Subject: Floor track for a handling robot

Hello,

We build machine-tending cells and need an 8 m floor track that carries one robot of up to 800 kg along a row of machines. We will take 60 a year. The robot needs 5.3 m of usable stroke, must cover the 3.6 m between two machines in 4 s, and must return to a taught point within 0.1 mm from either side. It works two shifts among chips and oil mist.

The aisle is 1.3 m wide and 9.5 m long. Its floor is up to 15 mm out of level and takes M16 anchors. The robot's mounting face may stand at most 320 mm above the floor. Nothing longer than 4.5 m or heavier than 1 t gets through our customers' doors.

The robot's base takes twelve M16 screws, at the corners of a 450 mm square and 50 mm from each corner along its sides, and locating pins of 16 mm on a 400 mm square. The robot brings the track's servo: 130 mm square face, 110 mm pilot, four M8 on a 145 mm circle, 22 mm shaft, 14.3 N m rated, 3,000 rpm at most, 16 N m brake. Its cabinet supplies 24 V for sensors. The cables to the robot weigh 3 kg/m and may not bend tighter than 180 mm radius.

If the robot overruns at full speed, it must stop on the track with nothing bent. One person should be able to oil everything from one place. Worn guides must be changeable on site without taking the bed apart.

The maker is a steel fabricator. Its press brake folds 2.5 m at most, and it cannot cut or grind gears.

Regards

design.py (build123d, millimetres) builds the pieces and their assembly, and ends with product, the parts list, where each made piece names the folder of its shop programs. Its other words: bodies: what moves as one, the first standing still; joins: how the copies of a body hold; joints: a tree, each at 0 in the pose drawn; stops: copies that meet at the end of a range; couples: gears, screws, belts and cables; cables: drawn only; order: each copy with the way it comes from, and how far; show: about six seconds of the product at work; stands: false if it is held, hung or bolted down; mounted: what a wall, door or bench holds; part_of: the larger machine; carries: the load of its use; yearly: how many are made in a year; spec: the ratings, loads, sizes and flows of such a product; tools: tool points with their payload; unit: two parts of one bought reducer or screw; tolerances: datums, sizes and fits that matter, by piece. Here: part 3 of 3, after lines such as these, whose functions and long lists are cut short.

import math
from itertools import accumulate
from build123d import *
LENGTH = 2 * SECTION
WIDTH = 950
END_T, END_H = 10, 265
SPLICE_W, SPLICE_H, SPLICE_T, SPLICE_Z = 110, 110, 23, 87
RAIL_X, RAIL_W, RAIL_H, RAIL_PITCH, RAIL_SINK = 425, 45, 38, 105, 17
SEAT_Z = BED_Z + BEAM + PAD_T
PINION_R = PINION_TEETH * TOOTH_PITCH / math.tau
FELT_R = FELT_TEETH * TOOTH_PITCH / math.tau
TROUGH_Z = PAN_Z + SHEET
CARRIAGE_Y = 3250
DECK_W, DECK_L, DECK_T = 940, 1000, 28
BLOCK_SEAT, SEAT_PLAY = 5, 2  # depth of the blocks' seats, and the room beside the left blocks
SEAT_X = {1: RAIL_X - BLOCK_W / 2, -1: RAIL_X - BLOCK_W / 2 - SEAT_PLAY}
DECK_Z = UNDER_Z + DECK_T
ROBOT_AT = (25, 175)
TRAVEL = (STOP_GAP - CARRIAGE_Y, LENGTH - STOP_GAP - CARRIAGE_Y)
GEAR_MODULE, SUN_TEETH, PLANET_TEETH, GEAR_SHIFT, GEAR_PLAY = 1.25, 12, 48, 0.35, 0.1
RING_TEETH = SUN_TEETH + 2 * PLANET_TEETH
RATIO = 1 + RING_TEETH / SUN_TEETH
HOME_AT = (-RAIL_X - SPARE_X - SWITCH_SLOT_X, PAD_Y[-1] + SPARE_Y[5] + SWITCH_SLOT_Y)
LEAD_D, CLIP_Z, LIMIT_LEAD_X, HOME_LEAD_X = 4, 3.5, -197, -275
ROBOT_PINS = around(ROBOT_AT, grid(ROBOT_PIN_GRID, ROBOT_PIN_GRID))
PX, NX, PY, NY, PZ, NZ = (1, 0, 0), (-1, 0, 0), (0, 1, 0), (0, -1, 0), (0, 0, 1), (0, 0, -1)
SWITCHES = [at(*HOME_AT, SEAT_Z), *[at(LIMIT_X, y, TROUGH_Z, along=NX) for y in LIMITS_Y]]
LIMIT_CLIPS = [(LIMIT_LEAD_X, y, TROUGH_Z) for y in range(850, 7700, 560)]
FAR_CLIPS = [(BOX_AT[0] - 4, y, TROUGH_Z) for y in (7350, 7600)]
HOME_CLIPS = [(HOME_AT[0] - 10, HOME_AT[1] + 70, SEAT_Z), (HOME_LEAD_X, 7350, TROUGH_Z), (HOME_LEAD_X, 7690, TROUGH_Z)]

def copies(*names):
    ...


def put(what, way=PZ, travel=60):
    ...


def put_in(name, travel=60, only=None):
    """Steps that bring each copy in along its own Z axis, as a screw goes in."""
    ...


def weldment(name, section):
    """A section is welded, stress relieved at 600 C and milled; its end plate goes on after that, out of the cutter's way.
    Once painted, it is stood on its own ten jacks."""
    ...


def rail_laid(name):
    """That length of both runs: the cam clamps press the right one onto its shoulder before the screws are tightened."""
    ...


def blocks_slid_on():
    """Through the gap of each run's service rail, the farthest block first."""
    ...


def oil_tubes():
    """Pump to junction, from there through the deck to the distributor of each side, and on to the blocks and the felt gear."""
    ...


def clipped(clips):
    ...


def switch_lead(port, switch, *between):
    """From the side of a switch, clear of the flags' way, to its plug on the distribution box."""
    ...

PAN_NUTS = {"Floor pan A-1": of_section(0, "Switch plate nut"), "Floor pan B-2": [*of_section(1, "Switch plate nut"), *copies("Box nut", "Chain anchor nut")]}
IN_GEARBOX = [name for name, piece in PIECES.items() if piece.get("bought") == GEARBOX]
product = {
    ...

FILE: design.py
    # A pair of buffers takes about 120 J in 12 mm, the loaded carriage at 0.47 m/s, with 10 kN on each corner of the end plate; from up to 1.4 m/s the
    # overtravel switches stop it first, by calculation. A runaway at 2.0 m/s needs 0.89 m and has 0.5 m, even with the brake on:
    # it bends the end plate by some 25 mm, and the carriage stays on its rails.
    "stops": [{"joint": "travel", "at": TRAVEL[0], "between": ["Striker-1", "Buffer-1"]}, {"joint": "travel", "at": TRAVEL[1], "between": ["Striker-3", "Buffer-3"]}],
    # One turn of the hub moves the carriage 40 mm: 1.4 m/s at 2,100 rpm of the servo's 3,000, and 1.9 kN from 13 N m.
    "couples": [
        {"follows": "pinion", "drive": "travel", "ratio": -math.degrees(1 / PINION_R), "between": ["Pinion-1", "Rack-1"]},
        {"follows": "felt gear", "drive": "travel", "ratio": -math.degrees(1 / FELT_R), "between": ["Felt gear-1", "Rack-1"]},
        {"follows": "input hub", "drive": "pinion", "ratio": RATIO, "between": ["Gearbox input shaft-1", "Gearbox output shaft-1"], "unit": True},
        *[{"follows": f"planet {k + 1}", "drive": "pinion", "ratio": -RING_TEETH / PLANET_TEETH, "between": [copy, "Gearbox output shaft-1"], "unit": True}
          for k, copy in enumerate(copies("Gearbox planet"))],
    ],
    "tools": [{"on": "Carriage plate-1", "at": [ROBOT_AT[0], CARRIAGE_Y + ROBOT_AT[1], DECK_Z], "payload_kg": 800}],
    "carries": [{"on": ["Carriage plate-1"], "newtons": 7850}],
    # Supply: 24 V DC, 0.1 A, from the robot's cabinet to the M12 socket of the distribution box.
    # Each switch has a three-core lead (+24 V, 0 V, signal) to the box. The home switch goes to the reference input;
    # the two limit switches are normally closed, and cut the drive and apply its brake. They leave a working stroke of 5,928.
    # From 1.4 m/s a 16 N m brake alone, 50 ms late and with 300 N of drag, stops the 1,100 kg in 455 of the 500 of overrun.
    # The servo's power, brake and encoder cables come with it; on site they are laid into the drag chain and tied to its end links.
    # Bed and deck each have a screw of their own for an earth wire; the bare splice faces bond the two sections.
    "cables": [
        switch_lead(10, SWITCHES[1], *clipped(LIMIT_CLIPS)),
        switch_lead(0, SWITCHES[2], *clipped(FAR_CLIPS)),
        switch_lead(-10, SWITCHES[0], *clipped(HOME_CLIPS[:1]), (HOME_AT[0] + 15, HOME_AT[1] + 105, SEAT_Z + 2.2, PX),
                    (HOME_LEAD_X - 15, HOME_AT[1] + 140, TROUGH_Z + 35, (0.5, 1, -0.7)), *clipped(HOME_CLIPS[1:])),
        *oil_tubes(),
    ],
    "order": [
        weldment("near section", 0), {"put": ["@near section"]}, weldment("far section", 1), put(["@far section"], PY),
        # The sections are lifted one at a time. On their jacks their seats and shoulders are set in line, within the play of the bolts;
        # only then are the dowel holes reamed through both blocks.
        put(copies("Splice bolt", "Splice screw"), NY, 80), put(copies("Splice bolt nut", "Splice screw nut"), PY, 30), put("Splice dowel", NY, 50),
        *put_in("Jack lock screw", 30),
        *[{"group": f"{pan} with nuts", "steps": [{"put": [pan]}, put(nuts, NZ, 20)]} for pan, nuts in PAN_NUTS.items()],
        *[put([f"@{pan} with nuts"], PZ, 200) for pan in PAN_NUTS], put(["Floor pan B-1", "Floor pan A-2"], PZ, 200), *put_in("Pan screw", 20),
        put(copies("Trough", "Anchor trough"), PZ, 200), put("Trough screw"),
        *rail_laid("Guide rail"), *rail_laid("End rail"), *blocks_slid_on(), *rail_laid("Service rail"),
        # The racks' dowel holes are reamed through rack and pad once the pitch is set; the pads' programs list them with their other holes
        put("Rack"), put("Rack screw"), put("Rack dowel"),  # the nine lengths go on one by one, each set by a gauge piece
        put(copies("Rack strip", "End rack strip")), put("Strip screw"),
        *put_in("Buffer"), *put_in("Buffer screw, thread lock"),
        put("Switch plate"), put("Switch plate washer"), put("Switch plate screw"), put(copies("Home switch", "Limit switch", "Distribution box")),
        put(copies("Switch screw", "Box screw")), put("Cable clip"), put("Bed earth washer"), put("Bed earth screw"),
        # The chain is laid in whole, and its free end is swung up onto the bracket later
        put(copies("Drag chain lower run", "Drag chain fixed end"), PZ, 200), put("Chain anchor screw", PZ, 80),
        {"group": "deck", "steps": [
            {"put": ["Carriage plate-1"]}, *put_in("Striker"), *put_in("Striker screw, thread lock"),
            put(copies("Home flag", "Limit flag"), NZ), put("Flag screw, thread lock", NZ),
            put("Oil junction"), put(copies("Right oil distributor", "Left oil distributor"), NZ), *put_in("Distributor screw"),
            put("Grommet"), put("Deck earth washer"), put("Deck earth screw")]},
        put(["@deck"], PZ, 200), put("Block screw"),
        {"group": "oiler", "steps": [{"put": ["Felt spindle-1"]}, put("Oil fitting", PY), put("Felt gear", NZ), put("Axle washer", NZ), put("Axle screw, thread lock", NZ)]},
        {"put": ["@oiler"], "path": [[0, 0, -BLOCK_SEAT - 1], [-30, 0, 0], [0, -380, 0]]}, put("Spindle screw, thread lock"),
        {"group": "drive", "steps": [
            {"put": copies(*IN_GEARBOX)}, put("Drive plate", NZ, 130), put("Gearbox screw", PZ, 280),
            put("Pinion spacer", NZ, 90), put("Key", PX, 20), put("Pinion", NZ, 80), put("Pinion washer", NZ), put("Pinion screw, thread lock", NZ)]},
        {"put": ["@drive"], "path": [[-10, 0, 0], [0, 0, 150]]}, put("Drive plate washer"), put("Drive plate screw"),
        {"group": "pusher", "steps": [{"put": ["Push block-1"]}, put("Push screw nut", NX), put("Push screw", NX)]},
        put(["@pusher"], NX, 20), put("Push block screw"),
        {"group": "bracket", "steps": [{"put": ["Bracket post-1"]}, put("Bracket base", PY), put("Bracket shelf"), put("Bracket rib", NY)]},
        put(["@bracket"]), put("Bracket screw"),
        put(copies("Drag chain upper run", "Drag chain pins", "Drag chain moving end"), NY, 100), put("Chain end screw, thread lock", PZ, 80),
        put("Pump stand"), put("Stand screw, thread lock"), put(copies("Oil pump", "Oil tank"), PX, 40), put("Pump screw, thread lock", PX, 100),
        put(copies("Side cover", "Splice cover A", "Splice cover B"), PZ, 220), *put_in("Cover screw", 20),
    ],
    "show": [{"move": {"travel": station}, "seconds": 3.5} for station in (3600, 0)],
    # The deck is measured from the seat and the shoulder of its right blocks.
    "tolerances": {
        "Carriage plate": {"general": "ISO 2768-mK", "datums": [[RAIL_X, 0, BLOCK_SEAT], [SEAT_X[1], 0, BLOCK_SEAT / 2], [0, -DECK_L / 2, DECK_T / 2]],
                           "features": [{"at": [-RAIL_X, 0, BLOCK_SEAT], "place": 0.06},
                                        *[{"at": [x, y, DECK_T / 2], "size": "H7", "position": 0.1} for x, y in ROBOT_PINS]]},
        "together": [["Splice block", "Splice block"]],
    },
    "stands": False,
    "mounted": copies("Floor plate"),
    "spec": {
        "size": [WIDTH + 2 * SPLICE_W, LENGTH + 2 * END_T, None],
        "grams": 1780000,
        "volts": 24,
        "work": [{"drive": "input hub", "by": "motor", "out": "travel", "travel": TRAVEL[1] - TRAVEL[0], "newtons": 1900, "rated": 14300}],  # a 3 kW servo
    },
}
